**Background**

Rehabilitation clinics need a table-top continuous passive motion machine for the wrist. It slowly bends a relaxed hand after surgery, a fracture or a stroke. The clinics own the machines, clean them between patients and pay for their repairs.

**Goals**

- One session sweeps 90 degrees: up from level, down from level, or through level. Staff may reset the machine between sessions.
- The speed is adjustable up to 14 degrees/s.
- It moves a hand of 0.56 kg and overcomes a further 2.5 N m of stiffness at every angle.
- It never pushes with more than 9 N m.
- Stopped, it withstands a patient's wrist at full force, 12 N m.
- It takes left and right hands up to 85 mm wide and forearms up to 90 mm wide.
- The patient holds a stop. Motor power is off within 0.25 s of pressing it or of losing contact with it.
- It runs up to six half-hour sessions a day.

**Constraints**

- In use it stays within 500 mm long, 210 mm wide and 300 mm high, on a flat table.
- The machine and its accessories weigh no more than 4 kg.
- A patient may lean on the forearm rest with 150 N.
- Supply is the clinic's medical adapter: 12 V, 3 A, with a 5.5 x 2.1 mm barrel plug. The machine draws no more than 20 W.
- No gap that closes in motion may shrink below 25 mm where a finger can enter.
- IEC 60601-1 applies.
- Fabric that touches the patient comes off for washing.
- A clinic technician can exchange the drive with hand tools.
- Volume is 300 a year, at a middle price.
- The maker is a small sheet-metal shop. There is no budget for moulds, and hand-welded assemblies may come out 0.5 mm wide or narrow.

**Design reasoning**

## What the wrist asks of the drive

The worst angle for weight is level. A 0.56 kg hand centred 100 mm from the hinge needs 0.55 N m, and the moving plate is allowed 0.3 N m. With 2.5 N m of stiffness, the drive must give about 3.4 N m. The structure must hold 12 N m.

## Decisions

**1. Push from under the wrist.** A gearmotor on the hinge is the obvious choice. But the hinge already reaches 76 mm from the middle, and a motor 60 mm long makes that 136 mm. With the hand plate's other half at 94 mm, the width is 230 mm against 210 allowed. A linear actuator in the box under the forearm adds no width, and no cable crosses the wrist.

**2. Use a 90-degree crank and re-index the plate.** A crank swept through 180 degrees has no lever at its ends. A rack on a pinion of 42 mm radius would keep its lever, but needs 132 mm of travel. An actuator of this type measures 105 mm plus its stroke, so 237 mm closed, and the rack ahead of it adds 132 mm; only 254 mm lies between the rear pin and the hinge. The crank therefore sweeps 90 degrees, and a pull-ring plunger locks the plate to it in one of three holes: 0 to 90 up, 25 down to 65 up, or 90 down to 0. At 30 down the plate's tip would come within 22 mm of the table; at 25 it stays 87 + 18 cos 25° - 162 sin 25° = 35 mm above it. The pin is moved with the hand out.

**3. Size the crank to a 100 mm stroke.** A crank radius of 61.5 mm uses 2 x 61.5 x sin 45° = 87 mm. Its lever is 42.5 mm at the weaker end and 61.5 mm in the middle.

| Quantity | Needed | Available |
|---|---|---|
| Rod force at the weak end | 3.4 / 0.0425 = 80 N | backs off at 90 N; unit gives 300 N |
| Rod speed at 14 degrees/s | 0.244 x 61.5 = 15 mm/s | 16 mm/s |
| Holding force at 12 N m | 12 / 0.0425 = 282 N | 600 N |

The Tr10x2 spindle locks itself, so there is no brake.

**4. Limit the push by current.** A slip clutch would add width at the hinge and lose the plate's angle. The motor bridge is trimmed on a force gauge to 110 N, or 6.8 N m at the longest lever. The trimmer's upper stop is 130 N, or 8.0 N m. At 90 N the controller already reverses by 15 degrees. No mechanical device limits the force, and if the bridge shorts, the 1 A fuse lets more than 9 N m through before it blows. A second current sensor therefore drops the stop relay at 130 N, or 8.0 N m, and keeps it open until the machine is restarted. It too is set on the force gauge, as actuators differ in force per ampere.

**5. Keep the stop independent of the controller.** A timer holds a relay in the motor leads only while the remote's run signal arrives. The stop key, a flat battery, a lost link or a hung controller drops it within 0.2 s.

**6. Tilt the box for the downward sweep.** The hinge stands 87 mm above the table and the plate reaches 162 mm with its underside 18 mm above the hinge, so on its feet the plate lands at about 39 degrees down. A taller box would raise the arm in every session. A loose 20-degree wedge does it only when needed, and the tip then clears the table by about 38 mm. Three tongues in slots of the cover stop the box sliding off.

**7. Let one hinge locate and the other float.** Each side has a 12 mm stainless sleeve in acetal bushes. In the brackets, half of the rod's 282 N and of the hand's 120 N is about 200 N, or 5.6 MPa on 12 x 3 mm. The left disc's bush also takes the plunger's reaction (decision 8), at most 522 + 141 = 663 N or 18 MPa, but it stands still on its sleeve while the plate moves. The left pivot alone locates the wrist sideways. The right floats, and its bracket slides 1.5 mm either way on slots, which absorbs the 0.5 mm welding error.

**8. Take the torque through the left side.** The plunger sits at 23 mm radius. Its 5 mm pin carries 12 / 0.023 = 522 N, or 27 MPa in shear. The left yoke arm, 7 x 10 mm at its root, sees 12,000 / (0.22 x 10 x 7²) = 111 MPa if it takes all the torque as twist, equivalent to about 193 MPa. That calls for S355 steel. A rib under the hand plate spreads the torque from arm to arm.

**9. Shape the box around the arm and the actuator.** The trough is 27 mm deep and its underside clears the gear case by about 3 mm. The ridges peak at 55.5 mm from the middle. Feet right under the box would reach 56.7 mm at the table, and with 1.2 mm to spare an outward lean could tip it. So they stand on bars that reach past its sides, and touch the table 82 mm out. A lean of 150 N, 18 degrees outward on a ridge 131 mm high, then tips with 150 x (131 sin 18° - 26 cos 18°) = 2.4 N m, and the machine's weight of 35 N holds with 35 x 82 = 2.9 N m. The wedge lifts the ridges to 209 mm, so its feet reach 100 mm: 150 x (209 sin 18° - 44 cos 18°) = 3.4 N m against 38 x 100 = 3.8 N m. Each bar is a C under one side, as a straight one across the front would trap a finger below the rocking actuator.

**10. Make all fabric removable.** The forearm and palm straps are free belts. Ready-sewn finger and thumb loops slip into their slots through a gap in the plate. There are thumb loops on both sides, so either hand fits. Without power, peeling the two straps frees the patient.

## Making 300 a year without moulds

- **Box:** 1.2 mm DC01 shell, rolled and folded; 2.5 mm end walls, which take the actuator's push; welded and powder coated.
- **Brackets:** 3 mm S235, laser cut, folded where needed. Bush and pin seats are reamed after folding.
- **Yoke:** S355 plate, located by notches and tenons, welded on a dummy shaft. Bores are reamed after welding.
- **Hand plate, rib, arms, carrier discs, foot bars, wedge:** 5052 aluminium, laser cut. Disc holes are finished before welding.
- **Cover:** 3 mm flame-retardant ABS, milled. Plastic lets the aerial inside work.
- **Pads and fabric:** cut foam, hot-cut tape and elastic.
- **Turned parts:** sleeves and bushes.
- **Bought:** actuator with potentiometer and end switches, plunger, remote, rocker switch, lamp, socket, pins, fasteners and feet.

## Leads

The control board sits on the cover beside the actuator. Leads end in plugs and have enough slack for the cover to come 80 mm down. The actuator's cable has a loop over the board for this; before its clip it hangs free, because the actuator rocks by about 4 degrees.

## Assembly and service

1. Weld and coat the box, yoke and hand plate.
2. Fit the socket, lamp, switch and strap brackets.
3. Pin the tail brackets to the actuator, lift it in from below and drive four rear screws.
4. Build the wrist aside, with the hand pad on its plate, set it on two dowels, tighten the left bracket, then the right.
5. Pin the rod to the yoke.
6. Plug in the board, trim the force and set the second sensor with the cover open, then close it, with the foot bars under its screws.
7. Fit the feet, trough pad, loops and straps.

To exchange the actuator, open the cover and remove one plug, the cable from its clip, the rod's clip and pin, and the four rear screws. The tail brackets move to the new unit. Spares come with their eye bushes pressed in, and marked with the trimmer's voltage for 110 N and the second sensor's for 130 N; a screwdriver and a voltmeter set both.

## Check against the brief

| Target | Verdict |
|---|---|
| Three 90-degree sweeps | Met; the downward one needs the wedge |
| 14 degrees/s | 15 of 16 mm/s on calculation; to be tested under load |
| Hand plus 2.5 N m | On calculation about 3.0 N m remains at 90 N; to be tested, as friction comes off that |
| At most 9 N m | 8.0 N m at the trimmer's stop and, if the bridge shorts, at the second sensor, or up to 8.3 N m on the way down, with the plate's weight; to be tested on each machine, and with a shorted bridge for the push while the relay opens |
| Hold 12 N m | Actuator, plunger pin and yoke arm hold on calculation; welds and front wall to be tested |
| Hand and forearm sizes | To be tested; the straps are cut for 95 and 100 mm |
| Power off in 0.25 s | 0.2 s by design; to be tested |
| Six sessions a day | To be tested: about 840 full cycles a day at top speed. The actuator's specification names no duty or life yet, and must cover half an hour without a pause |
| 500 x 210 x 300 mm | Met as modelled: about 443 x 204 x 268 mm, the width and height being on the wedge. To be checked with the hinge moved: taking 20 mm for half a wrist, it stands at 87 + 23 + 20 = 130 mm, and the raised plate's tip at 130 + 162 = 292 mm |
| 4 kg | To be weighed: the pieces' volumes give about 3.93 kg, which leaves 0.07 kg for the coating and the board's components, not counted in it, and for the changes asked for here; taller hinge brackets and the gaiter could use that up, so they must be weighed too, and the steel box lightened if they do |
| 150 N on the rest | On calculation the box stands when leaned on up to 18 degrees outward (decision 9); that and its strength are to be tested |
| Adapter and 20 W | Met: 0.85 A x 12 V is about 10 W for the motor; 1 A fuse |
| 25 mm finger gaps | Missed: at the rod opening's sides the lugs pass at 7.5 mm and the pin at about 5 mm; the crossbar comes within about 17 mm of the front wall, the stop tabs close on the plate, the raised hand pad comes within 50 - 6 - 23 = 21 mm of the upper hinge screws, the lugs pass 87 - 72 = 15 mm above the table, and behind the rod opening the actuator's nose sinks to 37.5 - 14.5 - 20 + 7 = 10 mm above it. A gaiter from front wall to yoke and hidden stops must keep fingers out, and the higher hinge asked for below must lift the lugs at least 25 mm clear of the table and keep the pad as far from those screws. The plate's tip stays 35 mm above it in the middle hole (decision 2), and with that hinge at 130 mm and the plate's underside 25 mm below it, 130 - 25 cos 25° - 162 sin 25° = 39 mm |
| IEC 60601-1 | Missed until the finger gaps and the two hazards below are cured; then to be tested |
| Washable fabric | Met: all straps and loops come off (decision 10). The foam pads are glued on, so a foam that withstands the clinics' disinfectant has still to be specified |
| Drive exchange | Met: hand tools exchange it, as spares come with bushes fitted and both voltages marked, which saves a press and a force gauge; the force reached with the marked voltages is to be tested |
| Middle price | Not costed |

Two more hazards remain. The model that follows has neither their cures nor the gaiter and the hidden stops, and must not be released without them:

- Nothing senses the index hole. The controller infers it from the stroke at level, so the user must start level. A false start can overbend the wrist, so an angle sensor on the left hinge must read the plate itself. Its mount and its lead have to be worked out with the hinge moved as below.
- The hand pad's face lies 23 mm above the hinge axis, so the patient's wrist bends above the machine's axis and the hand creeps on the pad. Comfort needs a trial. A 90-degree bend also shifts the wrist at least 23 mm and strains a healing joint, so the hinge must rise to the wrist's middle and the crank be worked out anew. The hinge must also move forward: the plate and its rib then hang 30 mm below it, and at 90 degrees down would come within 50 - 30 = 20 mm of the front wall.

design.py (build123d, millimetres) builds the pieces and their assembly, and ends with product, the parts list, where each made piece names the folder of its shop programs. Its other words: bodies: what moves as one, the first standing still; joins: how the copies of a body hold; joints: a tree, each at 0 in the pose drawn; after: joints that move first; holds_by: the pair that keeps a setting, or hand, or load; loops: pins that close a linkage; cables: drawn only; order: each copy with the way it comes from, and how far; show: about six seconds of the product at work; beside: lies by the product; in_place: wound, tied or threaded where it sits; carries: the load of its use; yearly: how many are made in a year; spec: the ratings, loads, sizes and flows of such a product; drives: what moves each axis; tools: tool points with their payload. Part 1 of 2:

FILE: design.py
"""Wrist continuous passive motion machine.

A linear actuator in the box pushes a yoke under the wrist. The yoke turns two drive discs, and an index
plunger locks the hand plate to them: for a sweep upward, one through neutral or, with the box on its wedge, one downward.
"""
from math import atan2, cos, degrees, hypot, radians, sin, tan

from build123d import *


# ---- Box; heights are from its underside
BOX_L, BOX_W, BOX_H = 230, 120, 124
SHEET, WALL = 1.2, 2.5  # the end walls take the actuator's push
RIDGE_R, END_R = 4.5, 2  # the ridges, and the blend round each end of the box
TROUGH_R, TROUGH_ANGLE = 66, 50
TROUGH_PAD_T, TROUGH_PAD_ANGLE = 3, 47
COVER_T, COVER_GAP, COVER_HOLE = 3, 0.5, 5  # plastic, so that the aerial on it sees out of the steel box
COVER_SLOT_L, COVER_SLOT_W = 60, 40  # so that the rocking actuator can't crush a finger on the cover
COVER_LUG_L, COVER_LUG_W = 18, 34  # one in each corner, over the cover's screw
COVER_SCREW_Y = 33
FOOT_D, FOOT_H, FOOT_X, FOOT_Y = 16, 4, 12, 75  # on bars, well outside the ridges, so that an outward lean doesn't tip the box
FOOT_BAR_T, FOOT_BAR_W, FOOT_BAR_IN, FOOT_BAR_OUT = 3, 20, 26, 84  # the arms stay clear of the cover's slot under the rocking actuator
FOOT_LINK_Y, FOOT_LINK_W = 62, 10
NOTCH_W, NOTCH_H, NOTCH_R = 44, 77, 6  # rod opening; its top stays over 25 from rod, lugs and tube, so that it can't trap a finger
CONTROL_X = 25.5
SOCKET_Z, SWITCH_Z, LAMP_Z = 21, 44, 65
SOCKET_D, SWITCH_D, LAMP_D = 8, 20, 6  # panel threads and cut-out
SWITCH_KEY_W, SWITCH_KEY_H = 1.8, 0.7  # keeps the rocker from turning
PANEL_PLAY = 0.4  # before coating
LABEL_W, LABEL_H, LABEL_R, LABEL_T = 57, 27, 4, 0.2
M3_CLEAR, M4_CLEAR, M5_CLEAR = 3.4, 4.5, 5.8
CLINCH_HOLE = 5.4  # for self-clinching M4 nuts
LEAD_IN, EDGE_R = 0.3, 0.6  # at the mouths of holes; tumbled edges

# ---- Forearm strap
BRACKET_T = 3
STRAP_SCREW_PITCH, STRAP_SCREW_Z = 60, 102.5
STRAP_LEG_W, STRAP_ARCH_Z, STRAP_BRACKET_TOP = 13, 114, 133
STRAP_SLOT_Z, STRAP_SLOT_H = 126.2, 3.6
STRAP_W, STRAP_T, HOOK_T = 64, 1.5, 1
STRAP_SAG, STRAP_HIGH_Z, STRAP_BEND_R = 5.5, 135.5, 2.3
STRAP_END_Y, STRAP_SEAM, STRAP_TAB_L = -15.5, 8, 45
STRAP_SPARE_Y = 52  # the spare length lies folded to here: the strap closes round a forearm of 100
STITCH_PITCH, STITCH_L, STITCH_W, STITCH_DEPTH, STITCH_EDGE = 3, 2.2, 0.6, 0.2, 1.3
HOOK_RIBS, HOOK_GROOVE_W, HOOK_GROOVE_DEPTH = 64, 0.3, 0.1  # on the back of the forearm strap's hook tape
LAYER_GAP = 0.04  # between layers of tape

# ---- Wrist hinge
AXIS_X, AXIS_Z = 280, 80
PLATE_ANGLE, SWEEP = 45, 90
YOKE_LEAD = 5  # the yoke is turned so much further than the plate
HINGE_H, HINGE_FLANGE, HINGE_BEND_R, HINGE_CORNER_R = 48, 23, 3, 3
HINGE_SCREW_Y, HINGE_SCREW_PITCH = 45, 28
DOWEL_D, DOWEL_L, DOWEL_PLAY = 4, 6, 0.1  # ISO 2338, between each bracket's screws
HINGE_FLOAT = 1.5  # the right bracket slides so far either way on its slots, to suit the welded yoke
WINDOW_BACK, WINDOW_OUT, WINDOW_IN, WINDOW_BOSS = 37, 20, 5.5, 13
STOP_X, STOP_W, STOP_TOP = -25.5, 4, 33
DISC_D, DISC_T = 62, 5
TAB_W, TAB_R = 17, 42
INDEX_R, INDEX_ANGLE = 23, -47
INDEX_STEPS = (0, 25, SWEEP)  # the plate sweeps 0 to 90, -25 to 65 or -90 to 0
PLUNGER_D, PLUNGER_TRAVEL = 8, 5
INDEX_HOLE, INDEX_PLAY = 5, 0.04  # reamed H7, for the plunger's ground pin
PLUNGER_BODY, PLUNGER_EYE, RING_R = 12, 15, 6.8
LOCK_NUT_FLATS, LOCK_NUT_H, PLUNGER_FLATS = 13, 4, 7  # ISO 8675 M8x1
PIVOT_D, PIVOT_PLAY, PIVOT_THREAD = 12, 0.06, 5  # sleeve, tapped M5 through
PIVOT_FLATS, SLEEVE_NOSE = 10, 0.8  # its hexagon in the carrier disc, which holds it while its screw is driven
BUSH_D, BUSH_PRESS, BUSH_FLANGE_D = 14, 0.09, 22
BUSH_BORE = 12.12  # closes by the press to 12.03
# The left pivot alone locates the wrist sideways, on three thrust faces. The right has no thrust washer and a plain bush
# in its disc, so yoke and hand plate may each be welded 0.5 wide or narrow
THRUST_D, THRUST_T, END_PLAY = 17, 1, 0.2  # thrust washer and bush flanges
WASHER_D, WASHER_T = 15, 1  # ISO 7093 M5
CSK_D = 11.2  # ISO 10642 M5

# ---- Yoke; back and down are from the wrist axis
YOKE_W, YOKE_T = 90, 5
YOKE_ARM_H, YOKE_ARM_DOWN, YOKE_ROOT_W, YOKE_CORNER_R = 10, 42, 7, 3
CROSSBAR_BACK, CROSSBAR_H = 30, 25
CRANK_BACK, CRANK_DOWN = 48, 38.5
LUG_W, LUG_END, LUG_R, LUG_TENON, TENON_PLAY = 22, 9, 8, 8, 0.2
PIN_D, PIN_PLAY, FORK_PLAY = 6, 0.04, 1  # the pins' holes are reamed H7

# ---- Hand plate; lengths are from the wrist axis
PLATE_T, PLATE_UP, HAND_PAD_T = 3, 18, 2
PAD_INSET = 0.5
RIB_X, RIB_W, RIB_T = 40, 20, 5
ARM_T, ARM_W, ARM_BACK, ARM_FRONT, ARM_BOSS_R = 4, 22, 27, 51, 12
PLUG_WELD_D, PLUG_WELD_X, PLUG_WELD_UP = 11, 19, 10  # two in each carrier disc, filled from inside onto its arm and dressed flush
HEEL_Y, DISC_NOTCH_X, DISC_NOTCH_Y = 34, 28.5, 57.5
THUMB_LOBE_X, THUMB_LOBE_R, FINGER_LOBE_Y, TIP_X = 116, 24, 52, 164.5
SLOT_W, SLOT_END, SLIT_PLAY = 3, 0.7, 0.5  # under the tapes
LOOP_W, LOOP_T, LOOP_TAIL = 22, 1, 12
LOOP_RIBS, LOOP_GROOVE_W, LOOP_GROOVE_DEPTH = 14, 0.5, 0.2
FINGER_PITCH, FINGER_SPAN, FINGER_BELLY, FINGER_H = 26, 18, 24, 19
FINGER_X = (111, 113.5, 113.5, 111)
THUMB_X, THUMB_Y, THUMB_ANGLE, THUMB_SPAN, THUMB_H = 69.5, 62, 19, 23, 10
PALM_X, PALM_W, PALM_SPAN, PALM_H = 65, 25, 77, 10
PALM_END_Y, PALM_SHOULDER, PALM_TAB_DOWN = 15, 6, 7
PALM_TAB_Y, PALM_SPARE_Y = -19, 29  # the hook tab runs on under the strap, and the spare length lies folded: it closes round a hand of 95 x 33

# ---- Actuator and its tail brackets
TAIL_X, TAIL_Z = 26, 37.5  # rear pin
TAIL_SCREW_W, TAIL_SCREW_H = 57, 43
TAIL_EDGE, TAIL_EYE_R = 6, 8
ROD_D, ROD_END = 18, 8
RETRACTED, EYE_W = 205, 18
EYE_HOLE, EYE_BUSH_L = 8, 10  # H7, for a wrapped PTFE bush 6 x 8 x 10
END_SWITCHES = (208, 298)  # between the pins: 2 degrees past each end of the sweep
CASE_X, CASE_L, CASE_W, CASE_H, CASE_LOW = 10, 24, 40, 75, 20  # gear case
MOTOR_D, MOTOR_UP, MOTOR_END = 38, 35, 110
TUBE_D, TUBE_END, TUBE_CAP, TUBE_CAP_R = 34, 194, 11, 2
GLAND_X, GLAND_UP, GLAND_L = 22, 40, 8

# ---- Control board, on the cover beside the actuator
BOARD_X, BOARD_Y, BOARD_L, BOARD_W, BOARD_T = 137, -39.5, 140, 34, 1.6
BOARD_HOLE, BOARD_EDGE, BOARD_CORNER, STANDOFF_H, STANDOFF_FLATS = 3.2, 4, 2, 10, 5.5
XH_PITCH, XH_DEPTH, XH_H, XH_PLUG_TOP, XH_GRIP = 2.5, 5.75, 7, 9.8, 0.06  # JST XH
HEADERS = {"Power": (-56, 0, 4), "Lamp": (-47, -8, 2), "Actuator": (-38, 0, 5)}  # x, y, ways
AERIAL_SOCKET = (50, -7)  # U.FL
AERIAL_X, AERIAL_Y, AERIAL_L, AERIAL_W, AERIAL_T = 130, 34, 47, 17, 0.3
CLIP_X, CLIP_Z = 108, 94  # on the control wall
CLIP_BASE, CLIP_BORE, CLIP_UP, LEAD_BEND = 16, 5, 5, 10
SLACK_X, SLACK_R = 155, 25  # the actuator's cable turns back here, in a loop over the board

# ---- Wedge stand and remote, which lie behind the box
WEDGE_L, WEDGE_W, WEDGE_ANGLE, WEDGE_LIP = 250, 204, 20, 29
WEDGE_T, WEDGE_STOP = 3, 18  # thickness and heel stop
WEDGE_WINDOWS, WEDGE_RAIL, WEDGE_WINDOW_R = ((30, 92), (112, 174), (194, 232)), 12, 12
WEDGE_LEG_WINDOW = (14, 72)  # up the leg, to save weight
WEDGE_FOOT_X, WEDGE_FOOT_Y = (13, 235), 93  # rubber feet, so that it grips the table; wider than the box's, as it lifts the ridges
# Three tongues, two on the lip and one in the first window, stand in slots of the cover: the box can't slide or slew off
TONGUE_W, TONGUE_Y, TONGUE_UP, TONGUE_LEAD = 12, 40, 16, 3  # up from the lip's middle plane
TONGUE_PLAY_X, TONGUE_PLAY_Y = 2, 0.75  # each way; four bends lie between the heel stop and the lip's tongues
WEDGE_Y = 222
REMOTE_L, REMOTE_W, REMOTE_H, DISPLAY_L = 136, 36, 14, 30
KEY_L, KEY_W, KEY_PITCH, KEY_X = 8, 27, 12, 39
REMOTE_X, REMOTE_Y = 50, 92

# ---- Worked out
SIDE = BOX_W / 2
INSIDE = SIDE - SHEET
TROUGH_FLAT = (SIDE - RIDGE_R - (TROUGH_R + RIDGE_R) * sin(radians(TROUGH_ANGLE))) / cos(radians(TROUGH_ANGLE))
TROUGH_Z = BOX_H - (TROUGH_R + RIDGE_R) * (1 - cos(radians(TROUGH_ANGLE))) - TROUGH_FLAT * sin(radians(TROUGH_ANGLE))
REACH, HINGE_HOLE_Y = AXIS_X - BOX_L, SIDE - BRACKET_T / 2 - HINGE_SCREW_Y
DRIVE_Y = SIDE + THRUST_T + END_PLAY
CARRIER_Y = DRIVE_Y + DISC_T + THRUST_T + END_PLAY
ARM_Y = CARRIER_Y + DISC_T
SLEEVE_Y = SIDE - BRACKET_T - THRUST_T - END_PLAY
SLEEVE_L, SLEEVE_HEX_L = ARM_Y - SLEEVE_Y, DISC_T + END_PLAY
PLUNGER_PIN = INDEX_HOLE - INDEX_PLAY
FORK_Y, TAIL_Y = (ROD_D + FORK_PLAY) / 2, (EYE_W + FORK_PLAY) / 2
ROD_GRIP, TAIL_GRIP = 2 * (FORK_Y + YOKE_T) + FORK_PLAY, 2 * (TAIL_Y + BRACKET_T) + FORK_PLAY
PAD_TOP = PLATE_T + HAND_PAD_T
WEDGE_R = 1.5 * WEDGE_T  # in the middle of its sheet
TONGUE_ROOT = WEDGE_WINDOWS[0][0] + WEDGE_R * tan(radians(90 + WEDGE_ANGLE) / 2)  # the rear tongue's bend starts at its window's edge
REAR_TONGUE, FRONT_TONGUE = TONGUE_ROOT * cos(radians(WEDGE_ANGLE)), WEDGE_L * cos(radians(WEDGE_ANGLE)) - WEDGE_LIP  # along the box, from the heel
TONGUES = [(REAR_TONGUE, 0), (FRONT_TONGUE, -TONGUE_Y), (FRONT_TONGUE, TONGUE_Y)]
WEDGE_FEET = [(x, s * WEDGE_FOOT_Y) for x in WEDGE_FOOT_X for s in (-1, 1)]
COVER_SCREW_X = WALL + COVER_LUG_L / 2
STRAP_SCREWS = [BOX_L / 2 + s * STRAP_SCREW_PITCH / 2 for s in (-1, 1)]
HINGE_SCREWS = [(s * HINGE_SCREW_Y, AXIS_Z + k * HINGE_SCREW_PITCH / 2) for s in (-1, 1) for k in (-1, 1)]
DOWELS = [(s * HINGE_SCREW_Y, AXIS_Z) for s in (-1, 1)]
TAIL_SCREWS = [(s * TAIL_SCREW_W / 2, TAIL_Z + k * TAIL_SCREW_H / 2) for s in (-1, 1) for k in (-1, 1)]
COVER_SCREWS = [(x, s * COVER_SCREW_Y) for x in (COVER_SCREW_X, BOX_L - COVER_SCREW_X) for s in (-1, 1)]
FEET = [(x, s * FOOT_Y) for x in (FOOT_X, BOX_L - FOOT_X) for s in (-1, 1)]
BOARD_HOLES = [(s * (BOARD_L / 2 - BOARD_EDGE), k * (BOARD_W / 2 - BOARD_EDGE)) for s in (-1, 1) for k in (-1, 1)]
FINGERS = [Location((x, (n - 1.5) * FINGER_PITCH)) for n, x in enumerate(FINGER_X)]
THUMBS = [Location((THUMB_X, s * THUMB_Y), s * THUMB_ANGLE) for s in (-1, 1)]
TAB_UP = (STRAP_T + HOOK_T) / 2
PALM_TOP = PAD_TOP + PALM_H + 2 * TAB_UP + LAYER_GAP
LOW = (Align.CENTER, Align.CENTER, Align.MIN)
HIGH = (Align.CENTER, Align.CENTER, Align.MAX)


def polar(radius, angle):
    return radius * cos(radians(angle)), radius * sin(radians(angle))


INDEX_AT = polar(INDEX_R, INDEX_ANGLE)
PLUG_WELDS = [(s * PLUG_WELD_X, PLUG_WELD_UP) for s in (-1, 1)]
INDEX_HOLES = [polar(INDEX_R, INDEX_ANGLE - YOKE_LEAD - step) for step in INDEX_STEPS]


def actuator_pose(plate_angle):
    """Length between the actuator's pins and its slope, with the plate at that angle."""
    dx, dz = polar(hypot(CRANK_BACK, CRANK_DOWN), degrees(atan2(-CRANK_DOWN, -CRANK_BACK)) + plate_angle + YOKE_LEAD)
    run, rise = AXIS_X + dx - TAIL_X, AXIS_Z + dz - TAIL_Z
    return hypot(run, rise), degrees(atan2(rise, run))


def rounded(corners, close=False):
    """A line through corners (x, y, radius), each rounded by its own radius."""
    points = [Vector(c[0], c[1]) for c in corners]
    spans = []
    for n, (point, corner) in enumerate(zip(points, corners)):
        if len(corner) < 3:
            spans.append((point,))
            continue
        back, on = (points[n - 1] - point).normalized(), (points[(n + 1) % len(points)] - point).normalized()
        half = radians(back.get_angle(on)) / 2
        reach, bulge = corner[2] / tan(half), corner[2] / sin(half) - corner[2]
        spans.append((point + back * reach, point + (back + on).normalized() * bulge, point + on * reach))
    edges = []
    for n, span in enumerate(spans):
        if len(span) == 3:
            edges.append(Edge.make_three_point_arc(*span))
        if close or n + 1 < len(spans):
            edges.append(Edge.make_line(span[-1], spans[(n + 1) % len(spans)][0]))
    return edges


def both_sides(half):
    """Corners of the right half, after their mirror image."""
    return [(-c[0], *c[1:]) for c in half[::-1] if c[0]] + list(half)


def outline(corners):
    face = Face(Wire(rounded(corners, close=True)))
    return face if face.normal_at().Z > 0 else -face


def strip(line, thickness, aside=0):
    """Section of a bent sheet or tape about its middle line."""
    flanks = []
    for way in (aside + thickness / 2, aside - thickness / 2):
        spots = [[e @ f + (e % f).rotate(Axis.Z, 90) * way for f in (0, 0.5, 1)] for e in line]
        flanks.append([Edge.make_line(p[0], p[2]) if e.geom_type == GeomType.LINE else Edge.make_three_point_arc(*p) for e, p in zip(line, spots)])
    left, right = flanks
    face = Face(Wire([*left, Edge.make_line(left[-1] @ 1, right[-1] @ 1), *right, Edge.make_line(right[0] @ 0, left[0] @ 0)]))
    return face if face.normal_at().Z > 0 else -face


def tape(line, thickness, width):
    with BuildPart() as part:
        with BuildSketch(Plane.YZ):
            add(strip(line, thickness))
        extrude(amount=width / 2, both=True)
    return part.part


def grooves(line, thickness, width, ribs, groove_w, depth):
    """What lies between the ribs that run along a tape's outer face."""
    with BuildPart(mode=Mode.PRIVATE) as part:
        with BuildSketch(*[Plane.YZ.offset((n / ribs - 0.5) * width) for n in range(1, ribs)]):
            add(strip(line, 2 * depth, aside=thickness / 2))
        extrude(amount=groove_w / 2, both=True)
    return part.part


def stitches(width):
    """A box seam across a tape: two rows, closed at both ends."""
    count, rows = int((width - 2 * STITCH_EDGE) / STITCH_PITCH), STRAP_SEAM - 2 * STITCH_EDGE
    with BuildSketch(mode=Mode.PRIVATE) as seam:
        with GridLocations(STITCH_PITCH, rows, count, 2):
            Rectangle(STITCH_L, STITCH_W)
        with GridLocations(count * STITCH_PITCH + STITCH_W, rows / 2, 2, 2):
            Rectangle(STITCH_W, STITCH_L)
    return seam.sketch


def rims(part):
    """The outlines of a flat piece's two faces."""
    return [edge for n in (0, -1) for edge in part.faces().sort_by(Axis.Z)[n].outer_wire().edges()]


def lead_in(part, diameter):
    """Both mouths of the holes of that size."""
    return part.edges().filter_by(GeomType.CIRCLE).filter_by(lambda e: abs(2 * e.radius - diameter) < 0.001)


# ---------------------------------------------------------------- box


def box_corners(depth, bottom):
    """Sides, ridges and trough, so far under the outer skin."""
    y, slope = SIDE - depth, tan(radians(TROUGH_ANGLE))
    valley = TROUGH_Z + TROUGH_R - (TROUGH_R + depth) / cos(radians(TROUGH_ANGLE))
    return both_sides([(0, valley, TROUGH_R + depth), (y, valley + y * slope, RIDGE_R - depth), (y, bottom)])


def shell_line():
    return rounded(box_corners(SHEET / 2, 0))


def make_shell():
    with BuildPart() as shell:
        with BuildSketch(Plane.YZ.offset(WALL)):
            add(strip(shell_line(), SHEET))
        extrude(amount=BOX_L - 2 * WALL)
        with BuildSketch(Plane.XZ.offset(SIDE), Plane.XZ.offset(-INSIDE)):
            with Locations(*[(x, STRAP_SCREW_Z) for x in STRAP_SCREWS]):
                Circle(CLINCH_HOLE / 2)
        extrude(amount=-SHEET, mode=Mode.SUBTRACT)
        with BuildSketch(Plane.XZ.offset(SIDE)):
            for z, d in ((SOCKET_Z, SOCKET_D + PANEL_PLAY), (SWITCH_Z, SWITCH_D + PANEL_PLAY / 2), (LAMP_Z, LAMP_D + PANEL_PLAY)):
                with Locations((CONTROL_X, z)):
                    Circle(d / 2)
            with Locations((CONTROL_X, SWITCH_Z)):
                Rectangle(SWITCH_D / 2 + SWITCH_KEY_H + PANEL_PLAY / 2, SWITCH_KEY_W + PANEL_PLAY, align=(Align.MAX, Align.CENTER))
        extrude(amount=-SHEET, mode=Mode.SUBTRACT)
    return shell.part


def end_wall(holes, notch=False):
    """Caps the shell's end, its outer face on z = 0; holes: (size, places)."""
    with BuildPart() as wall:
        with BuildSketch():
            add(outline(box_corners(0, 0)))
        extrude(amount=-WALL - END_R)
        fillet(wall.edges().group_by(Axis.Z)[-1].filter_by(lambda e: e.center().Y > 1), END_R)
        split(bisect_by=Plane.XY.offset(-WALL))
        with BuildSketch():
            for d, places in holes:
                with Locations(*places):
                    Circle(d / 2)
        extrude(amount=-WALL, mode=Mode.SUBTRACT)
        if notch:
            with BuildSketch():
                RectangleRounded(NOTCH_W, 2 * NOTCH_H, NOTCH_R)
            extrude(amount=-WALL, mode=Mode.SUBTRACT)
            fillet(wall.edges(Select.LAST).group_by(Axis.Z)[-1].filter_by(lambda e: e.center().Y > 1), EDGE_R)
    return wall.part


def make_rear_wall():
    return end_wall([(M3_CLEAR, TAIL_SCREWS)])


def make_front_wall():
    return end_wall([(CLINCH_HOLE, HINGE_SCREWS), (DOWEL_D, DOWELS)], notch=True)


def make_cover_lug():
    """About its nut; its long edge is welded to an end wall and its far end to the shell"""
    with BuildPart() as lug:
        with BuildSketch():
            with Locations((0, INSIDE - COVER_SCREW_Y)):
                Rectangle(COVER_LUG_L, COVER_LUG_W, align=(Align.CENTER, Align.MAX))
            Circle(CLINCH_HOLE / 2, mode=Mode.SUBTRACT)
        extrude(amount=WALL)
    return lug.part


def make_cover():
    with BuildPart() as cover:
        with BuildSketch():
            with Locations((BOX_L / 2, 0)):
                RectangleRounded(BOX_L - 2 * (WALL + COVER_GAP), 2 * (INSIDE - COVER_GAP), 1.5)
            with Locations((BOX_L, 0)):
                RectangleRounded(2 * COVER_SLOT_L, COVER_SLOT_W, NOTCH_R, mode=Mode.SUBTRACT)
            with Locations(*COVER_SCREWS):
                Circle(COVER_HOLE / 2, mode=Mode.SUBTRACT)
            with Locations(*[(BOARD_X + x, BOARD_Y + y) for x, y in BOARD_HOLES]):
                Circle(M3_CLEAR / 2, mode=Mode.SUBTRACT)
            with Locations(*[(x - WEDGE_T / 2, y) for x, y in TONGUES]):  # the rear wall lies against the wedge's heel stop
                RectangleRounded(WEDGE_T + 2 * TONGUE_PLAY_X, TONGUE_W + 2 * TONGUE_PLAY_Y, 1, mode=Mode.SUBTRACT)
        extrude(amount=COVER_T)
    return cover.part


def make_foot_bar():
    """About the middle of the box: two arms under the cover's screws, and a link that keeps them square."""
    pitch = BOX_L - 2 * COVER_SCREW_X
    with BuildPart() as bar:
        with BuildSketch():
            with Locations((0, FOOT_BAR_IN)):
                with GridLocations(pitch, 0, 2, 1):
                    RectangleRounded(FOOT_BAR_W, FOOT_BAR_OUT - FOOT_BAR_IN, 3, align=(Align.CENTER, Align.MIN))
            with Locations((0, FOOT_LINK_Y)):
                Rectangle(pitch, FOOT_LINK_W)
            with Locations((0, COVER_SCREW_Y)):
                with GridLocations(pitch, 0, 2, 1):
                    Circle(M4_CLEAR / 2, mode=Mode.SUBTRACT)
        extrude(amount=FOOT_BAR_T)
    return bar.part


def trough_pad_line():
    r, lip = TROUGH_R - TROUGH_PAD_T / 2, 0.5
    y = r * sin(radians(TROUGH_PAD_ANGLE)) + lip * cos(radians(TROUGH_PAD_ANGLE))
    valley = TROUGH_R - r / cos(radians(TROUGH_PAD_ANGLE))
    return rounded(both_sides([(0, valley, r), (y, valley + y * tan(radians(TROUGH_PAD_ANGLE)))]))


def make_trough_pad():
    return tape(trough_pad_line(), TROUGH_PAD_T, BOX_L - END_R)


def make_rating_label():
    with BuildPart() as label:
        with BuildSketch():
            RectangleRounded(LABEL_W, LABEL_H, LABEL_R)
        extrude(amount=LABEL_T)
    return label.part


def make_strap_bracket():
    out, inner = (STRAP_SCREW_PITCH + STRAP_LEG_W) / 2, (STRAP_SCREW_PITCH - STRAP_LEG_W) / 2
    with BuildPart() as bracket:
        with BuildSketch():
            add(outline(both_sides([(inner, STRAP_ARCH_Z - STRAP_SCREW_Z, 5), (inner, 0), (out, 0), (out, STRAP_BRACKET_TOP - STRAP_SCREW_Z, 5)])))
            with GridLocations(STRAP_SCREW_PITCH, 0, 2, 1):
                Circle(STRAP_LEG_W / 2)
                Circle(M4_CLEAR / 2, mode=Mode.SUBTRACT)
            with Locations((0, STRAP_SLOT_Z - STRAP_SCREW_Z)):
                RectangleRounded(STRAP_W + 2, STRAP_SLOT_H, 1, mode=Mode.SUBTRACT)
        extrude(amount=BRACKET_T)
        fillet(rims(bracket), EDGE_R)
    return bracket.part


def spare_length(y, z):
    """A strap's inner end: it comes from -y under the layer at z, and turns up into it at y."""
    low = z - 2 * STRAP_BEND_R - 0.4
    return [(-y, low), (y, low, STRAP_BEND_R), (y, z, STRAP_BEND_R)]


def forearm_strap_line():
    """A belt through both brackets, with its loop face outward all round; it has no fixed end, and pulls out for washing."""
    turn, hug = SIDE + BRACKET_T + STRAP_T, 0.7 * STRAP_T
    under, over = STRAP_SLOT_Z + STRAP_SLOT_H / 2 - hug, STRAP_BRACKET_TOP + hug
    low = both_sides([(0, under - STRAP_SAG, 250), (SIDE - 2 * RIDGE_R, under, 30), (turn, under, STRAP_BEND_R)])
    upper = STRAP_HIGH_Z + STRAP_T + LAYER_GAP
    return rounded([*spare_length(STRAP_SPARE_Y, STRAP_HIGH_Z), (-0.75 * SIDE, STRAP_HIGH_Z, 40), (-turn, over, STRAP_BEND_R), *low, (turn, upper, 6), (STRAP_END_Y, upper)])


def make_forearm_strap():
    return tape(forearm_strap_line(), STRAP_T, STRAP_W)


def forearm_tab_line():
    """Sewn on top of the strap's end, and stepping down onto the layer under it."""
    drop = STRAP_T + LAYER_GAP
    return rounded([(-STRAP_SEAM, drop), (1, drop, 4), (7, 0, 4), (STRAP_TAB_L - STRAP_SEAM, 0)])


def make_forearm_hook_tab():
    with BuildPart() as tab:
        add(tape(forearm_tab_line(), HOOK_T, STRAP_W))
        add(grooves(forearm_tab_line()[1:], HOOK_T, STRAP_W, HOOK_RIBS, HOOK_GROOVE_W, HOOK_GROOVE_DEPTH), mode=Mode.SUBTRACT)
        with BuildSketch(Plane((0, -STRAP_SEAM / 2, STRAP_T + LAYER_GAP + HOOK_T / 2))):
            add(stitches(STRAP_W))
        extrude(amount=-STITCH_DEPTH, mode=Mode.SUBTRACT)
    return tab.part


# ---------------------------------------------------------------- hinges and yoke


def hinge_line(hand):
    x = BRACKET_T / 2 - REACH
    return rounded([(HINGE_H / 2, 0), (x, 0, HINGE_BEND_R + BRACKET_T / 2), (x, hand * (HINGE_FLANGE - BRACKET_T / 2))])


def hinge_bracket(hand, slide):
    """About the wrist axis, in the middle of its sheet; the flange turns inward, and its holes are slots if it slides."""
    r, mid = (WINDOW_OUT - WINDOW_IN) / 2, (WINDOW_OUT + WINDOW_IN) / 2
    with BuildSketch(mode=Mode.PRIVATE) as windows:
        with Locations(*[(-WINDOW_BACK + r, s * mid) for s in (-1, 1)]):
            Circle(r)
        with Locations(*[(-WINDOW_BACK + r, s * mid) for s in (-1, 1)]):
            Rectangle(WINDOW_BACK - r, 2 * r, align=(Align.MIN, Align.CENTER))
        Circle(WINDOW_OUT)
        Rectangle(2 * HINGE_H, 2 * WINDOW_IN, mode=Mode.SUBTRACT)
        Circle(WINDOW_BOSS, mode=Mode.SUBTRACT)
        fillet(windows.vertices().filter_by(lambda v: abs(abs(v.Y) - WINDOW_IN) < 0.01 and v.X > -WINDOW_OUT / 1.2), 2)
    with BuildPart() as bracket:
        with BuildSketch(Plane.XY.offset(-HINGE_H / 2)):
            add(strip(hinge_line(hand), BRACKET_T))
        extrude(amount=HINGE_H + STOP_TOP)
        with BuildSketch(Plane.XZ):
            Circle(HINGE_H / 2)
            Rectangle(REACH, HINGE_H, align=(Align.MAX, Align.CENTER))
            with Locations((STOP_X, STOP_TOP)):
                RectangleRounded(STOP_W, STOP_TOP - WINDOW_OUT, 1.5, align=(Align.CENTER, Align.MAX))
            add(windows.sketch, mode=Mode.SUBTRACT)
            Circle(BUSH_D / 2, mode=Mode.SUBTRACT)
        extrude(amount=HINGE_FLANGE, both=True, mode=Mode.INTERSECT)
        chamfer(lead_in(bracket, BUSH_D), LEAD_IN)
        fillet(bracket.edges().filter_by(Axis.X).group_by(Axis.Y)[-1 if hand > 0 else 0], HINGE_CORNER_R)
        with BuildSketch(Plane.YZ.offset(-REACH)):
            for z, d in ((-HINGE_SCREW_PITCH / 2, M4_CLEAR), (0, DOWEL_D + DOWEL_PLAY), (HINGE_SCREW_PITCH / 2, M4_CLEAR)):
                with Locations((hand * HINGE_HOLE_Y, z)):
                    if slide:
                        SlotCenterToCenter(2 * slide, d + DOWEL_PLAY)
                    else:
                        Circle(d / 2)
        extrude(amount=BRACKET_T, mode=Mode.SUBTRACT)
    return bracket.part


def make_right_hinge_bracket():
    return hinge_bracket(1, HINGE_FLOAT)


def make_left_hinge_bracket():
    return hinge_bracket(-1, 0)


def bush_of(length, flange):
    with BuildPart() as bush:
        Cylinder((BUSH_D + BUSH_PRESS) / 2, length, align=LOW)
        if flange:
            Cylinder(BUSH_FLANGE_D / 2, flange, align=HIGH)
        chamfer(bush.edges().group_by(Axis.Z)[0], LEAD_IN)
        Hole(BUSH_BORE / 2)
        chamfer(bush.edges().group_by(Axis.Z)[-1], LEAD_IN)
    return bush.part


def make_bush():
    return bush_of(BRACKET_T, THRUST_T)


def make_plain_bush():
    return bush_of(DISC_T, 0)


def make_thrust_washer():
    with BuildPart() as washer:
        Cylinder(THRUST_D / 2, THRUST_T, align=LOW)
        Hole((PIVOT_D + PANEL_PLAY) / 2)
    return washer.part


def make_pivot_sleeve():
    """The hexagon is at its outer end, which the countersunk screw draws against the arm."""
    r = (PIVOT_D - PIVOT_PLAY) / 2
    with BuildPart() as sleeve:
        Cylinder(r, SLEEVE_L, align=LOW)
        chamfer(sleeve.edges().group_by(Axis.Z)[0], LEAD_IN)
        chamfer(sleeve.edges().group_by(Axis.Z)[-1], SLEEVE_NOSE)
        Hole(PIVOT_THREAD / 2)
        chamfer(lead_in(sleeve, PIVOT_THREAD), LEAD_IN)
        with BuildSketch(Plane.XY.offset(SLEEVE_L)):
            Circle(PIVOT_D)
            RegularPolygon((PIVOT_FLATS - PIVOT_PLAY) / 2, 6, major_radius=False, mode=Mode.SUBTRACT)
        extrude(amount=-SLEEVE_HEX_L, mode=Mode.SUBTRACT)
    return sleeve.part


def make_drive_disc():
    with BuildPart() as disc:
        with BuildSketch():
            Circle(DISC_D / 2)
            RectangleRounded(TAB_W, TAB_R, 1, align=(Align.CENTER, Align.MAX))
            Circle(BUSH_D / 2, mode=Mode.SUBTRACT)
            with Locations(*INDEX_HOLES):
                Circle(INDEX_HOLE / 2, mode=Mode.SUBTRACT)
        extrude(amount=DISC_T)
        fillet(rims(disc), EDGE_R)
        chamfer(lead_in(disc, BUSH_D) + lead_in(disc, INDEX_HOLE), LEAD_IN)
        with BuildSketch():  # the yoke arm lies in this notch, welded through and dressed flush
            with Locations((0, YOKE_ARM_H - YOKE_ARM_DOWN)):
                Rectangle(YOKE_ROOT_W + TENON_PLAY, TAB_R, align=(Align.CENTER, Align.MAX))
        extrude(amount=DISC_T, mode=Mode.SUBTRACT)
    return disc.part


def make_yoke_arm():
    """Both ends lie in notches and can slide there, so the welding jig alone sets the yoke's width."""
    out, root, tip, back = YOKE_W / 2, YOKE_ROOT_W / 2, DRIVE_Y + DISC_T, -CROSSBAR_BACK - YOKE_T
    with BuildPart() as arm:
        with BuildSketch():
            add(outline([(root, tip), (-root, tip), (-root, out, YOKE_CORNER_R), (back, out), (back, out - YOKE_T), (root, out - YOKE_T, 2 * YOKE_CORNER_R)]))
        extrude(amount=YOKE_ARM_H)
    return arm.part


def make_crossbar():
    with BuildPart() as bar:
        with BuildSketch():
            RectangleRounded(YOKE_W, CROSSBAR_H, 3)
            with GridLocations(2 * FORK_Y + YOKE_T, 0, 2, 1):
                Rectangle(YOKE_T + TENON_PLAY, LUG_TENON + TENON_PLAY, mode=Mode.SUBTRACT)  # mortises for the lugs
            with Locations((0, CRANK_DOWN - YOKE_ARM_DOWN + YOKE_ARM_H / 2)):
                with GridLocations(YOKE_W, 0, 2, 1):
                    Rectangle(2 * YOKE_T, YOKE_ARM_H + TENON_PLAY, mode=Mode.SUBTRACT)  # notches for the arms
        extrude(amount=YOKE_T)
    return bar.part


def make_lug():
    seat = CRANK_BACK - CROSSBAR_BACK - YOKE_T
    with BuildPart() as lug:
        with BuildSketch():
            add(outline([(seat, -LUG_W / 2), (seat, LUG_W / 2), (-LUG_END, LUG_W / 2, LUG_R), (-LUG_END, -LUG_W / 2, LUG_R)]))
            Rectangle(seat + YOKE_T, LUG_TENON, align=(Align.MIN, Align.CENTER))
            Circle(PIN_D / 2, mode=Mode.SUBTRACT)
        extrude(amount=YOKE_T)
        chamfer(lead_in(lug, PIN_D), LEAD_IN)
    return lug.part


def tail_line():
    x, y = BRACKET_T / 2 + WALL - TAIL_X, TAIL_Y + BRACKET_T / 2
    return rounded([(TAIL_EYE_R, y), (x, y, HINGE_BEND_R + BRACKET_T / 2), (x, TAIL_SCREW_W / 2 + TAIL_EDGE)])


def make_tail_bracket():
    """About the actuator's rear pin"""
    high, back = TAIL_SCREW_H / 2 + TAIL_EDGE, WALL - TAIL_X
    shoulder = back + 4 * BRACKET_T
    with BuildPart() as bracket:
        with BuildSketch(Plane.XY.offset(-high)):
            add(strip(tail_line(), BRACKET_T))
        extrude(amount=2 * high)
        with BuildSketch(Plane.XZ):
            add(outline([(back, high), (back, -high), (shoulder, -high, 3), (TAIL_EYE_R, -TAIL_EYE_R, 8), (TAIL_EYE_R, TAIL_EYE_R, 8), (shoulder, high, 3)]))
            Circle(PIN_D / 2, mode=Mode.SUBTRACT)
        extrude(amount=SIDE, both=True, mode=Mode.INTERSECT)
        chamfer(lead_in(bracket, PIN_D), LEAD_IN)
        with BuildSketch(Plane.YZ.offset(back)):
            with Locations((TAIL_SCREW_W / 2, 0)):
                with GridLocations(0, TAIL_SCREW_H, 1, 2):
                    Circle(3 / 2)  # M3
        extrude(amount=BRACKET_T, mode=Mode.SUBTRACT)
    return bracket.part


# ---------------------------------------------------------------- hand plate


def make_carrier_disc():
    with BuildPart() as disc:
        with BuildSketch():
            Circle(DISC_D / 2)
            Circle(PIVOT_FLATS / 2, mode=Mode.SUBTRACT)
            with Locations(INDEX_AT):
                Circle(PLUNGER_D / 2, mode=Mode.SUBTRACT)  # M8x1
            with Locations(*PLUG_WELDS):
                Circle(PLUG_WELD_D / 2, mode=Mode.SUBTRACT)
        extrude(amount=DISC_T)
        fillet(rims(disc), EDGE_R)
        chamfer(lead_in(disc, PIVOT_FLATS), LEAD_IN)
        with BuildSketch():
            RegularPolygon(PIVOT_FLATS / 2, 6, major_radius=False)
        extrude(amount=DISC_T, mode=Mode.SUBTRACT)
    return disc.part


def outer_arm(sunk_face):
    with BuildPart() as arm:
        with BuildSketch():
            with Locations(((ARM_FRONT - ARM_BACK) / 2, ARM_W / 2)):
                SlotOverall(ARM_FRONT + ARM_BACK, ARM_W)
            Circle(ARM_BOSS_R)
        extrude(amount=ARM_T)
        fillet(arm.edges().group_by(Axis.Z)[-1 if sunk_face.z_dir.Z > 0 else 0], EDGE_R)
        with Locations(sunk_face):
            CounterSinkHole(M5_CLEAR / 2, CSK_D / 2, counter_sink_angle=90)
    return arm.part


def make_right_arm():
    return outer_arm(Plane.XY.offset(ARM_T))


def make_left_arm():
    return outer_arm(Plane.XY.reverse())


def hand_outline():
    half = [(0, HEEL_Y, 12), (DISC_NOTCH_X, DISC_NOTCH_Y, 2), (DISC_NOTCH_X, ARM_Y), (ARM_FRONT, ARM_Y, 5), (68, 86, 70),
            (THUMB_LOBE_X, 106, THUMB_LOBE_R), (THUMB_LOBE_X, FINGER_LOBE_Y, 16), (155.5, FINGER_LOBE_Y, 17)]
    return outline([*half, (TIP_X, 0, 200), *[(c[0], -c[1], *c[2:]) for c in half[::-1]]])


def hand_sheet(thickness, inset, loop_slot, strap_slot):
    """The three lobes, with two slots for each loop and for the palm strap."""
    with BuildPart() as sheet:
        with BuildSketch():
            add(hand_outline())
            if inset:
                offset(amount=-inset, kind=Kind.INTERSECTION)
            for places, span, width, slot_w in ((FINGERS, FINGER_SPAN, LOOP_W, loop_slot), (THUMBS, THUMB_SPAN, LOOP_W, loop_slot), ([(PALM_X, 0)], PALM_SPAN, PALM_W, strap_slot)):
                with Locations(*places):
                    with GridLocations(0, span, 1, 2):
                        SlotOverall(width + 2 * SLOT_END, slot_w, mode=Mode.SUBTRACT)
            for places, span in ((FINGERS, FINGER_SPAN), (THUMBS, THUMB_SPAN)):
                with Locations(*places):  # a ready-sewn loop slips on and off edgewise through this gap
                    Rectangle(loop_slot, span, mode=Mode.SUBTRACT)
        extrude(amount=thickness)
    return sheet.part


def make_hand_plate():
    return hand_sheet(PLATE_T, 0, SLOT_W, SLOT_W)


def make_hand_rib():
    """Under the plate from arm to arm: it spreads the torque that the left arm alone brings in"""
    with BuildPart() as rib:
        with BuildSketch():
            RectangleRounded(RIB_W, 2 * ARM_Y, 1)
        extrude(amount=RIB_T)
    return rib.part


def make_hand_pad():
    return hand_sheet(HAND_PAD_T, PAD_INSET, LOOP_T + SLIT_PLAY, STRAP_T + SLIT_PLAY)


def loop_line(span, arch):
    """Over the pad, down through two slots, and together under the plate; the ends are sewn face to face before it goes on."""
    seam, under = (LOOP_T + LAYER_GAP) / 2, -0.6 * LOOP_T
    return rounded(both_sides([*arch, (span / 2, PAD_TOP + 0.6, 1.5), (span / 2, under, 1.5), (seam, under, 2), (seam, -LOOP_TAIL)]))


def finger_loop_line():
    return loop_line(FINGER_SPAN, [(FINGER_BELLY / 2, PAD_TOP + FINGER_H, 10), (FINGER_BELLY / 2, PAD_TOP + 5, 7)])


def thumb_loop_line():
    return loop_line(THUMB_SPAN, [(0, PAD_TOP + THUMB_H + 5, 9)])


def ribbed_loop(line):
    arch = [edge for edge in line if (edge @ 0.5).Y > PAD_TOP]
    with BuildPart() as loop:
        add(tape(line, LOOP_T, LOOP_W))
        add(grooves(arch, LOOP_T, LOOP_W, LOOP_RIBS, LOOP_GROOVE_W, LOOP_GROOVE_DEPTH), mode=Mode.SUBTRACT)
    return loop.part


def make_finger_loop():
    return ribbed_loop(finger_loop_line())


def make_thumb_loop():
    return ribbed_loop(thumb_loop_line())


def palm_strap_line():
    """A belt under the plate, up through both slots, and closed over the back of the hand, with its loop face outward."""
    y, low, inner = PALM_SPAN / 2, -0.75 * STRAP_T, PAD_TOP + PALM_H
    under = both_sides([(y, low, STRAP_BEND_R), (y, PAD_TOP + 0.6, STRAP_BEND_R)])
    return rounded([*spare_length(-PALM_SPARE_Y, inner), (y - PALM_SHOULDER, inner, 8), *under[::-1], (PALM_SHOULDER - y, PALM_TOP, 7), (PALM_END_Y, PALM_TOP)])


def make_palm_strap():
    with BuildPart() as strap:
        add(tape(palm_strap_line(), STRAP_T, PALM_W))
        with BuildSketch(Plane((0, PALM_END_Y - STRAP_SEAM / 2, PALM_TOP + STRAP_T / 2))):
            add(stitches(PALM_W))
        extrude(amount=-STITCH_DEPTH, mode=Mode.SUBTRACT)
    return strap.part


def palm_tab_line():
    """Sewn under the strap's end; it hooks on the inner layer along its whole length, and follows that over its shoulder."""
    up, fall = TAB_UP + LAYER_GAP, atan2(PALM_H - 0.6, PALM_SHOULDER)
    y, z = PALM_SPAN / 2 - PALM_SHOULDER + up * tan(fall / 2), PAD_TOP + PALM_H + up
    return rounded([(PALM_TAB_Y, z), (y, z, 8 + up), (y + PALM_TAB_DOWN * cos(fall), z - PALM_TAB_DOWN * sin(fall))])


def make_palm_hook_tab():
    return tape(palm_tab_line(), HOOK_T, PALM_W)


# ---------------------------------------------------------------- board and wedge


def make_control_board():
    with BuildPart() as board:
        with BuildSketch():
            RectangleRounded(BOARD_L, BOARD_W, BOARD_CORNER)
            with Locations(*BOARD_HOLES):
                Circle(BOARD_HOLE / 2, mode=Mode.SUBTRACT)
        extrude(amount=BOARD_T)
    return board.part


def on_wedge(along, up):
    """A point of the wedge's section, so far along the box from the heel and so far above the lip's middle plane."""
    point = Vector(0, WEDGE_T / 2) + Vector(along, up).rotate(Axis.Z, WEDGE_ANGLE)
    return point.X, point.Y


def wedge_line():
    """A stop for the box's heel, the base, a leg square to the box, a lip for its front feet, and the lip's tongues."""
    corners = [on_wedge(0, 0), (WEDGE_L, WEDGE_T / 2), on_wedge(FRONT_TONGUE + WEDGE_LIP, 0), on_wedge(FRONT_TONGUE, 0)]
    return rounded([on_wedge(0, WEDGE_STOP), *[(*corner, WEDGE_R) for corner in corners], on_wedge(FRONT_TONGUE, TONGUE_UP)])


def rear_tongue_line():
    return rounded([(WEDGE_WINDOWS[0][0] - WEDGE_RAIL, WEDGE_T / 2), (TONGUE_ROOT, WEDGE_T / 2, WEDGE_R), on_wedge(REAR_TONGUE, TONGUE_UP)])


def make_wedge_stand():
    line, half = wedge_line(), TONGUE_W / 2
    with BuildPart() as wedge:
        with BuildSketch(Plane.XZ):
            add(strip(line[:-2], WEDGE_T))
        extrude(amount=WEDGE_W / 2, both=True)
        with BuildSketch():
            for start, end in WEDGE_WINDOWS:
                with Locations(((start + end) / 2, 0)):
                    RectangleRounded(end - start, WEDGE_W - 2 * WEDGE_RAIL, WEDGE_WINDOW_R)
        extrude(amount=WEDGE_T, mode=Mode.SUBTRACT)
        low, high = WEDGE_LEG_WINDOW
        with BuildSketch(Plane((WEDGE_L, 0, WEDGE_T / 2), (0, 1, 0), (cos(radians(WEDGE_ANGLE)), 0, sin(radians(WEDGE_ANGLE))))):  # in the leg
            with Locations((0, (low + high) / 2)):
                RectangleRounded(WEDGE_W - 4 * WEDGE_RAIL, high - low, WEDGE_WINDOW_R)
        extrude(amount=WEDGE_T, both=True, mode=Mode.SUBTRACT)
        for (along, y), bent in zip(TONGUES, (rear_tongue_line(), line, line)):
            with BuildSketch(Plane.XZ.offset(-y)):
                add(strip(bent[-2:], WEDGE_T))
            extrude(amount=half, both=True)
            x, z = on_wedge(along, TONGUE_UP)
            chamfer([wedge.edges().sort_by_distance((x, y + s * half, z))[0] for s in (-1, 1)], TONGUE_LEAD)
    return wedge.part


# ---------------------------------------------------------------- bought units


def make_actuator_housing():
    """About its rear pin: eye, gear case, screw tube with the end switches' rail, wiper cap and cable sleeve."""
    case_end, rail = CASE_X + CASE_L, 11
    with BuildPart() as housing:
        with BuildSketch(Plane.YZ.offset(CASE_X)):
            with Locations((0, MOTOR_UP)):
                Circle(CASE_W / 2)
            add(outline(both_sides([(CASE_W / 2, MOTOR_UP), (CASE_W / 2, 9 - CASE_LOW, 4), (rail, -CASE_LOW, 3)])))
        extrude(amount=CASE_L)
        with BuildSketch(Plane.YZ.offset(CASE_X)):
            with Locations((-14.5, -8), (14.5, -8), (0, CASE_H - CASE_LOW - 5)):
                Circle(3)  # pockets of the gear cover's screws
        extrude(amount=3, mode=Mode.SUBTRACT)
        with BuildSketch(Plane.YZ.offset(CASE_X)):
            RectangleRounded(EYE_W, EYE_W, 4)
        extrude(amount=-CASE_X - EYE_W / 2)
        for start, end, grow in ((case_end, TUBE_END - TUBE_CAP, 0), (TUBE_END - TUBE_CAP, TUBE_END, 0.5)):
            with BuildSketch(Plane.YZ.offset(start)):
                with Locations((0, -2)):
                    Circle(TUBE_D / 2 + grow)
                RectangleRounded(2 * (rail + grow), CASE_LOW - 0.5 + grow, 3, align=(Align.CENTER, Align.MAX))
            extrude(amount=end - start)
        fillet(housing.edges().group_by(Axis.X)[-1], TUBE_CAP_R)
        with BuildSketch(Plane.YZ.offset(case_end)):
            Circle(ROD_D / 2 + 0.1)
        extrude(amount=TUBE_END, mode=Mode.SUBTRACT)
        with Locations(Location((GLAND_X, 2 - CASE_W / 2, GLAND_UP), (90, 0, 0))):
            Cone(5, 3.5, GLAND_L + 2, align=LOW)
        Cylinder(EYE_HOLE / 2, EYE_W, rotation=(90, 0, 0), mode=Mode.SUBTRACT)
    return housing.part


def make_actuator_motor():
    with BuildPart() as motor:
        Cylinder(MOTOR_D / 2, MOTOR_END - CASE_X - CASE_L, align=LOW)
        fillet(motor.edges().group_by(Axis.Z)[-1], 2)
        with Locations(motor.faces().sort_by(Axis.Z)[-1]):
            Cylinder(5.5, 1.5, align=LOW)  # bearing boss
            with GridLocations(27, 0, 2, 1):
                Cylinder(2.2, 1, align=LOW)  # tie screws
    return motor.part

def make_actuator_rod():
    """About its eye."""
    with BuildPart() as rod:
        with BuildSketch(Plane.YZ.offset(ROD_END)):
            Circle(ROD_D / 2)
        extrude(amount=CASE_X + CASE_L + 2 - RETRACTED - ROD_END)
        chamfer(rod.edges().group_by(Axis.X)[-1], 1)
        Cylinder(EYE_HOLE / 2, ROD_D, rotation=(90, 0, 0), mode=Mode.SUBTRACT)
    return rod.part


def make_eye_bush():
    """Rolled from strip; its joint, at -y, lies out of the load."""
    with BuildPart() as bush:
        Cylinder(EYE_HOLE / 2, EYE_BUSH_L, align=LOW)
        chamfer(bush.edges().filter_by(GeomType.CIRCLE), 0.6, 0.6 * tan(radians(20)), reference=bush.faces().filter_by(GeomType.CYLINDER)[0])
        Hole(PIN_D / 2)
        chamfer(lead_in(bush, PIN_D), 0.2)
        with Locations((0, -EYE_HOLE / 2, 0)):
            Box(0.1 + 0.008 * EYE_HOLE, EYE_HOLE, EYE_BUSH_L, align=LOW, mode=Mode.SUBTRACT)
    return bush.part


def clevis_pin(grip):
    """Headed, with a groove for a DIN 6799 clip of size 5."""
    with BuildPart() as pin:
        Cylinder((PIN_D - PIN_PLAY) / 2, grip + 3, align=HIGH)
        Cylinder(5, 2, align=LOW)
        chamfer(pin.edges().group_by(Axis.Z)[0] + pin.edges().group_by(Axis.Z)[-1], 0.8)
        with BuildSketch(Plane.XY.offset(-grip)):
            Circle(PIN_D)
            Circle(5 / 2, mode=Mode.SUBTRACT)
        extrude(amount=-0.75, mode=Mode.SUBTRACT)
    return pin.part


def make_rod_pin():
    return clevis_pin(ROD_GRIP)


def make_tail_pin():
    return clevis_pin(TAIL_GRIP)


def make_e_clip():
    with BuildPart() as clip:
        with BuildSketch():
            Circle(11 / 2)
            Circle(5 / 2, mode=Mode.SUBTRACT)
            add(outline([(0, 2.05), (0, -2.05), (2, -2.05), (6, -3), (6, 3), (2, 2.05)]), mode=Mode.SUBTRACT)
        extrude(amount=0.7)
    return clip.part


def make_plunger_body():
    with BuildPart() as body:
        Cylinder(PLUNGER_D / 2, DISC_T, align=HIGH)
        Cylinder(PLUNGER_D / 2, PLUNGER_BODY, align=LOW)
        chamfer(body.edges().group_by(Axis.Z)[0] + body.edges().group_by(Axis.Z)[-1], 0.5)
        with Locations((0, 0, PLUNGER_BODY)):
            with GridLocations(PLUNGER_FLATS + 2, 0, 2, 1):
                Box(2, PLUNGER_D, PLUNGER_BODY / 2, align=HIGH, mode=Mode.SUBTRACT)  # spanner flats
        Hole(PLUNGER_PIN / 2 + 0.03)
    return body.part


def make_plunger_pin():
    """Sprung pin with its pull ring, which lies toward -y."""
    with BuildPart() as pin:
        with Locations((0, 0, -DISC_T - PLUNGER_TRAVEL)):
            Cylinder(PLUNGER_PIN / 2, DISC_T + PLUNGER_TRAVEL + PLUNGER_EYE + 2, align=LOW)
        chamfer(pin.edges().filter_by(GeomType.CIRCLE), 0.5)
        with Locations(Location((0, 0, PLUNGER_EYE), (35, 0, 0))):
            with Locations((0, -RING_R, 0)):
                Torus(RING_R, 0.6)
    return pin.part


def make_switch_body():
    r = SWITCH_D / 2 - 0.15
    with BuildPart() as body:
        Cylinder(23 / 2, 2, align=LOW)
        fillet(body.edges().group_by(Axis.Z)[-1], 1)
        Cylinder(r, 14, align=HIGH)
        with BuildSketch(Plane.XZ):
            for s in (-1, 1):
                add(outline([(s * (r - 1), -SHEET), (s * r, -SHEET), (s * (r + 0.7), -SHEET - 0.8), (s * (r - 0.2), -13), (s * (r - 1), -13)]))
        extrude(amount=2.5, both=True)  # sprung wings
        Box(SWITCH_KEY_W, SWITCH_D / 2 + SWITCH_KEY_H, 4, align=(Align.CENTER, Align.MIN, Align.MAX))
        Sphere(8.5, mode=Mode.SUBTRACT)
        with Locations((0, -2.75, -14), (0, 2.75, -14)):
            Box(4.8, 0.8, 8, align=HIGH)  # terminals
    return body.part


def make_switch_rocker():
    r, tip = 8.3, 10
    with BuildPart() as rocker:
        with Locations(Location((0, 0, 0), (tip, 0, 0))):
            Sphere(r)
            with Locations((0, 0, -r / 2)):
                Box(2 * r, 2 * r, r, align=HIGH, mode=Mode.SUBTRACT)
            for side, align in ((1, Align.MIN), (-1, Align.MAX)):
                with Locations(Location((0, 0, 1.8), (side * tip, 0, 0))):
                    Box(3 * r, 3 * r, 2 * r, align=(Align.CENTER, align, Align.MIN), mode=Mode.SUBTRACT)
    return rocker.part


def make_lamp_bezel():
    with BuildPart() as bezel:
        Cylinder(8 / 2, 1.5, align=LOW)
        chamfer(bezel.edges().group_by(Axis.Z)[-1], 0.6)
        Cylinder(LAMP_D / 2, 12, align=HIGH)
        Cylinder(4 / 2, 4, mode=Mode.SUBTRACT)
        with Locations((-1.3, 0, -12), (1.3, 0, -12)):
            Cylinder(0.6, 4, align=HIGH)  # leads
    return bezel.part


def make_lamp_lens():
    with BuildPart() as lens:
        with Locations((0, 0, -2)):
            Cylinder(4 / 2, 5, align=LOW)
        fillet(lens.edges().group_by(Axis.Z)[-1], 1.5)
    return lens.part


def make_socket():
    """For a 5.5 x 2.1 barrel plug."""
    with BuildPart() as socket:
        Cylinder(11 / 2, 2, align=LOW)
        chamfer(socket.edges().group_by(Axis.Z)[-1], 0.6)
        Cylinder(SOCKET_D / 2, 11, align=HIGH)
        with BuildSketch(Plane.XY.offset(2)):
            Circle(5.8 / 2)
            Circle(2 / 2, mode=Mode.SUBTRACT)
        extrude(amount=-10, mode=Mode.SUBTRACT)
        with Locations((0, -2, -11), (0, 2, -11)):
            Box(2.5, 0.5, 5, align=HIGH)  # solder tags
    return socket.part


def hex_nut(d, flats, height):
    with BuildPart() as nut:
        with BuildSketch():
            RegularPolygon(flats / 2, 6, major_radius=False)
            Circle(d / 2, mode=Mode.SUBTRACT)
        extrude(amount=height)
    return nut.part


def header(ways):
    """JST XH shroud, with a slot for the plug's key."""
    with BuildPart() as shroud:
        Box(XH_DEPTH, (ways + 1) * XH_PITCH, XH_H, align=LOW)
        with Locations((0, 0, 2)):
            Box(XH_DEPTH - 1.5, (ways + 1) * XH_PITCH - 1.6, XH_H, align=LOW, mode=Mode.SUBTRACT)
        with Locations((XH_DEPTH / 2, 0, 2)):
            Box(2, 1.6, XH_H, align=LOW, mode=Mode.SUBTRACT)
    return shroud.part


def plug(ways):
    with BuildPart() as housing:
        with Locations((0, 0, 2)):
            Box(XH_DEPTH - 1.5 + XH_GRIP, (ways + 1) * XH_PITCH - 1.6 + XH_GRIP, XH_PLUG_TOP - 2, align=LOW)
        chamfer(housing.edges().group_by(Axis.Z)[0], LEAD_IN)
        with Locations((XH_DEPTH / 2 - 0.6, 0, 3)):
            Box(1.2, 1.4, XH_PLUG_TOP - 3, align=LOW)  # key
    return housing.part


def make_cable_clip():
    with BuildPart() as clip:
        with BuildSketch():
            RectangleRounded(CLIP_BASE, CLIP_BASE, 2)
        extrude(amount=1.5)
        with BuildSketch(Plane.YZ):
            with Locations((0, CLIP_UP)):
                Circle(CLIP_UP - 1)
                Circle(CLIP_BORE / 2, mode=Mode.SUBTRACT)
                Rectangle(1, CLIP_UP, align=(Align.CENTER, Align.MIN), mode=Mode.SUBTRACT)
        extrude(amount=3, both=True)
    return clip.part


def make_aerial():
    with BuildPart() as aerial:
        with BuildSketch():
            RectangleRounded(AERIAL_L, AERIAL_W, 2)
        extrude(amount=AERIAL_T)
    return aerial.part


def remote_outline():
    return outline([(0, -REMOTE_W / 2, 5), (REMOTE_L, -REMOTE_W / 2, 14), (REMOTE_L, REMOTE_W / 2, 14), (0, REMOTE_W / 2, 5)])


def make_remote_case():
    with BuildPart() as case:
        extrude(remote_outline(), amount=REMOTE_H)
        fillet(case.edges().group_by(Axis.Z)[0], 4)
        fillet(case.edges().group_by(Axis.Z)[-1], 1)
        with Locations((0, 0, REMOTE_H - 1)):
            Box(2 * DISPLAY_L, REMOTE_W, 1, align=LOW, mode=Mode.SUBTRACT)
    return case.part


def make_remote_display():
    with BuildPart() as display:
        with BuildSketch():
            add(remote_outline())
            Rectangle(2 * DISPLAY_L, REMOTE_W, mode=Mode.INTERSECT)
        extrude(amount=1)
    return display.part


def make_remote_key():
    with BuildPart() as key:
        with BuildSketch():
            SlotOverall(KEY_W, KEY_L, rotation=90)
        extrude(amount=1.2)
        fillet(key.edges().group_by(Axis.Z)[-1], 0.6)
    return key.part


# ---------------------------------------------------------------- standard parts


def shank(d, length):
    with BuildPart(mode=Mode.PRIVATE) as part:
        Cylinder(d / 2, length, align=HIGH)
        chamfer(part.edges().group_by(Axis.Z)[0], d / 10)
    return part.part


def domed_head(head_d, rim, top_d, height):
    with BuildSketch(Plane.XZ, mode=Mode.PRIVATE) as profile:
        with BuildLine():
            Polyline((top_d / 2, height), (0, height), (0, 0), (head_d / 2, 0), (head_d / 2, rim))
            RadiusArc((head_d / 2, rim), (top_d / 2, height), -head_d / 2)
        make_face()
    return profile.sketch


def pan_screw(d, length, head_d, height):
    """ISO 7045."""
    with BuildPart() as screw:
        revolve(domed_head(head_d, 0.45 * height, 0.6 * head_d, height))
        add(shank(d, length))
        with BuildSketch(Plane.XY.offset(height)):
            Rectangle(1.1 * d, d / 4)
            Rectangle(d / 4, 1.1 * d)
        extrude(amount=-0.6 * height, mode=Mode.SUBTRACT)
    return screw.part


def button_screw(d, length, head_d, height, key):
    """ISO 7380."""
    with BuildPart() as screw:
        revolve(domed_head(head_d, 0.15 * height, 1.2 * key, height))
        add(shank(d, length))
        with BuildSketch(Plane.XY.offset(height)):
            RegularPolygon(key / 2, 6, major_radius=False)
        extrude(amount=-0.65 * height, mode=Mode.SUBTRACT)
    return screw.part
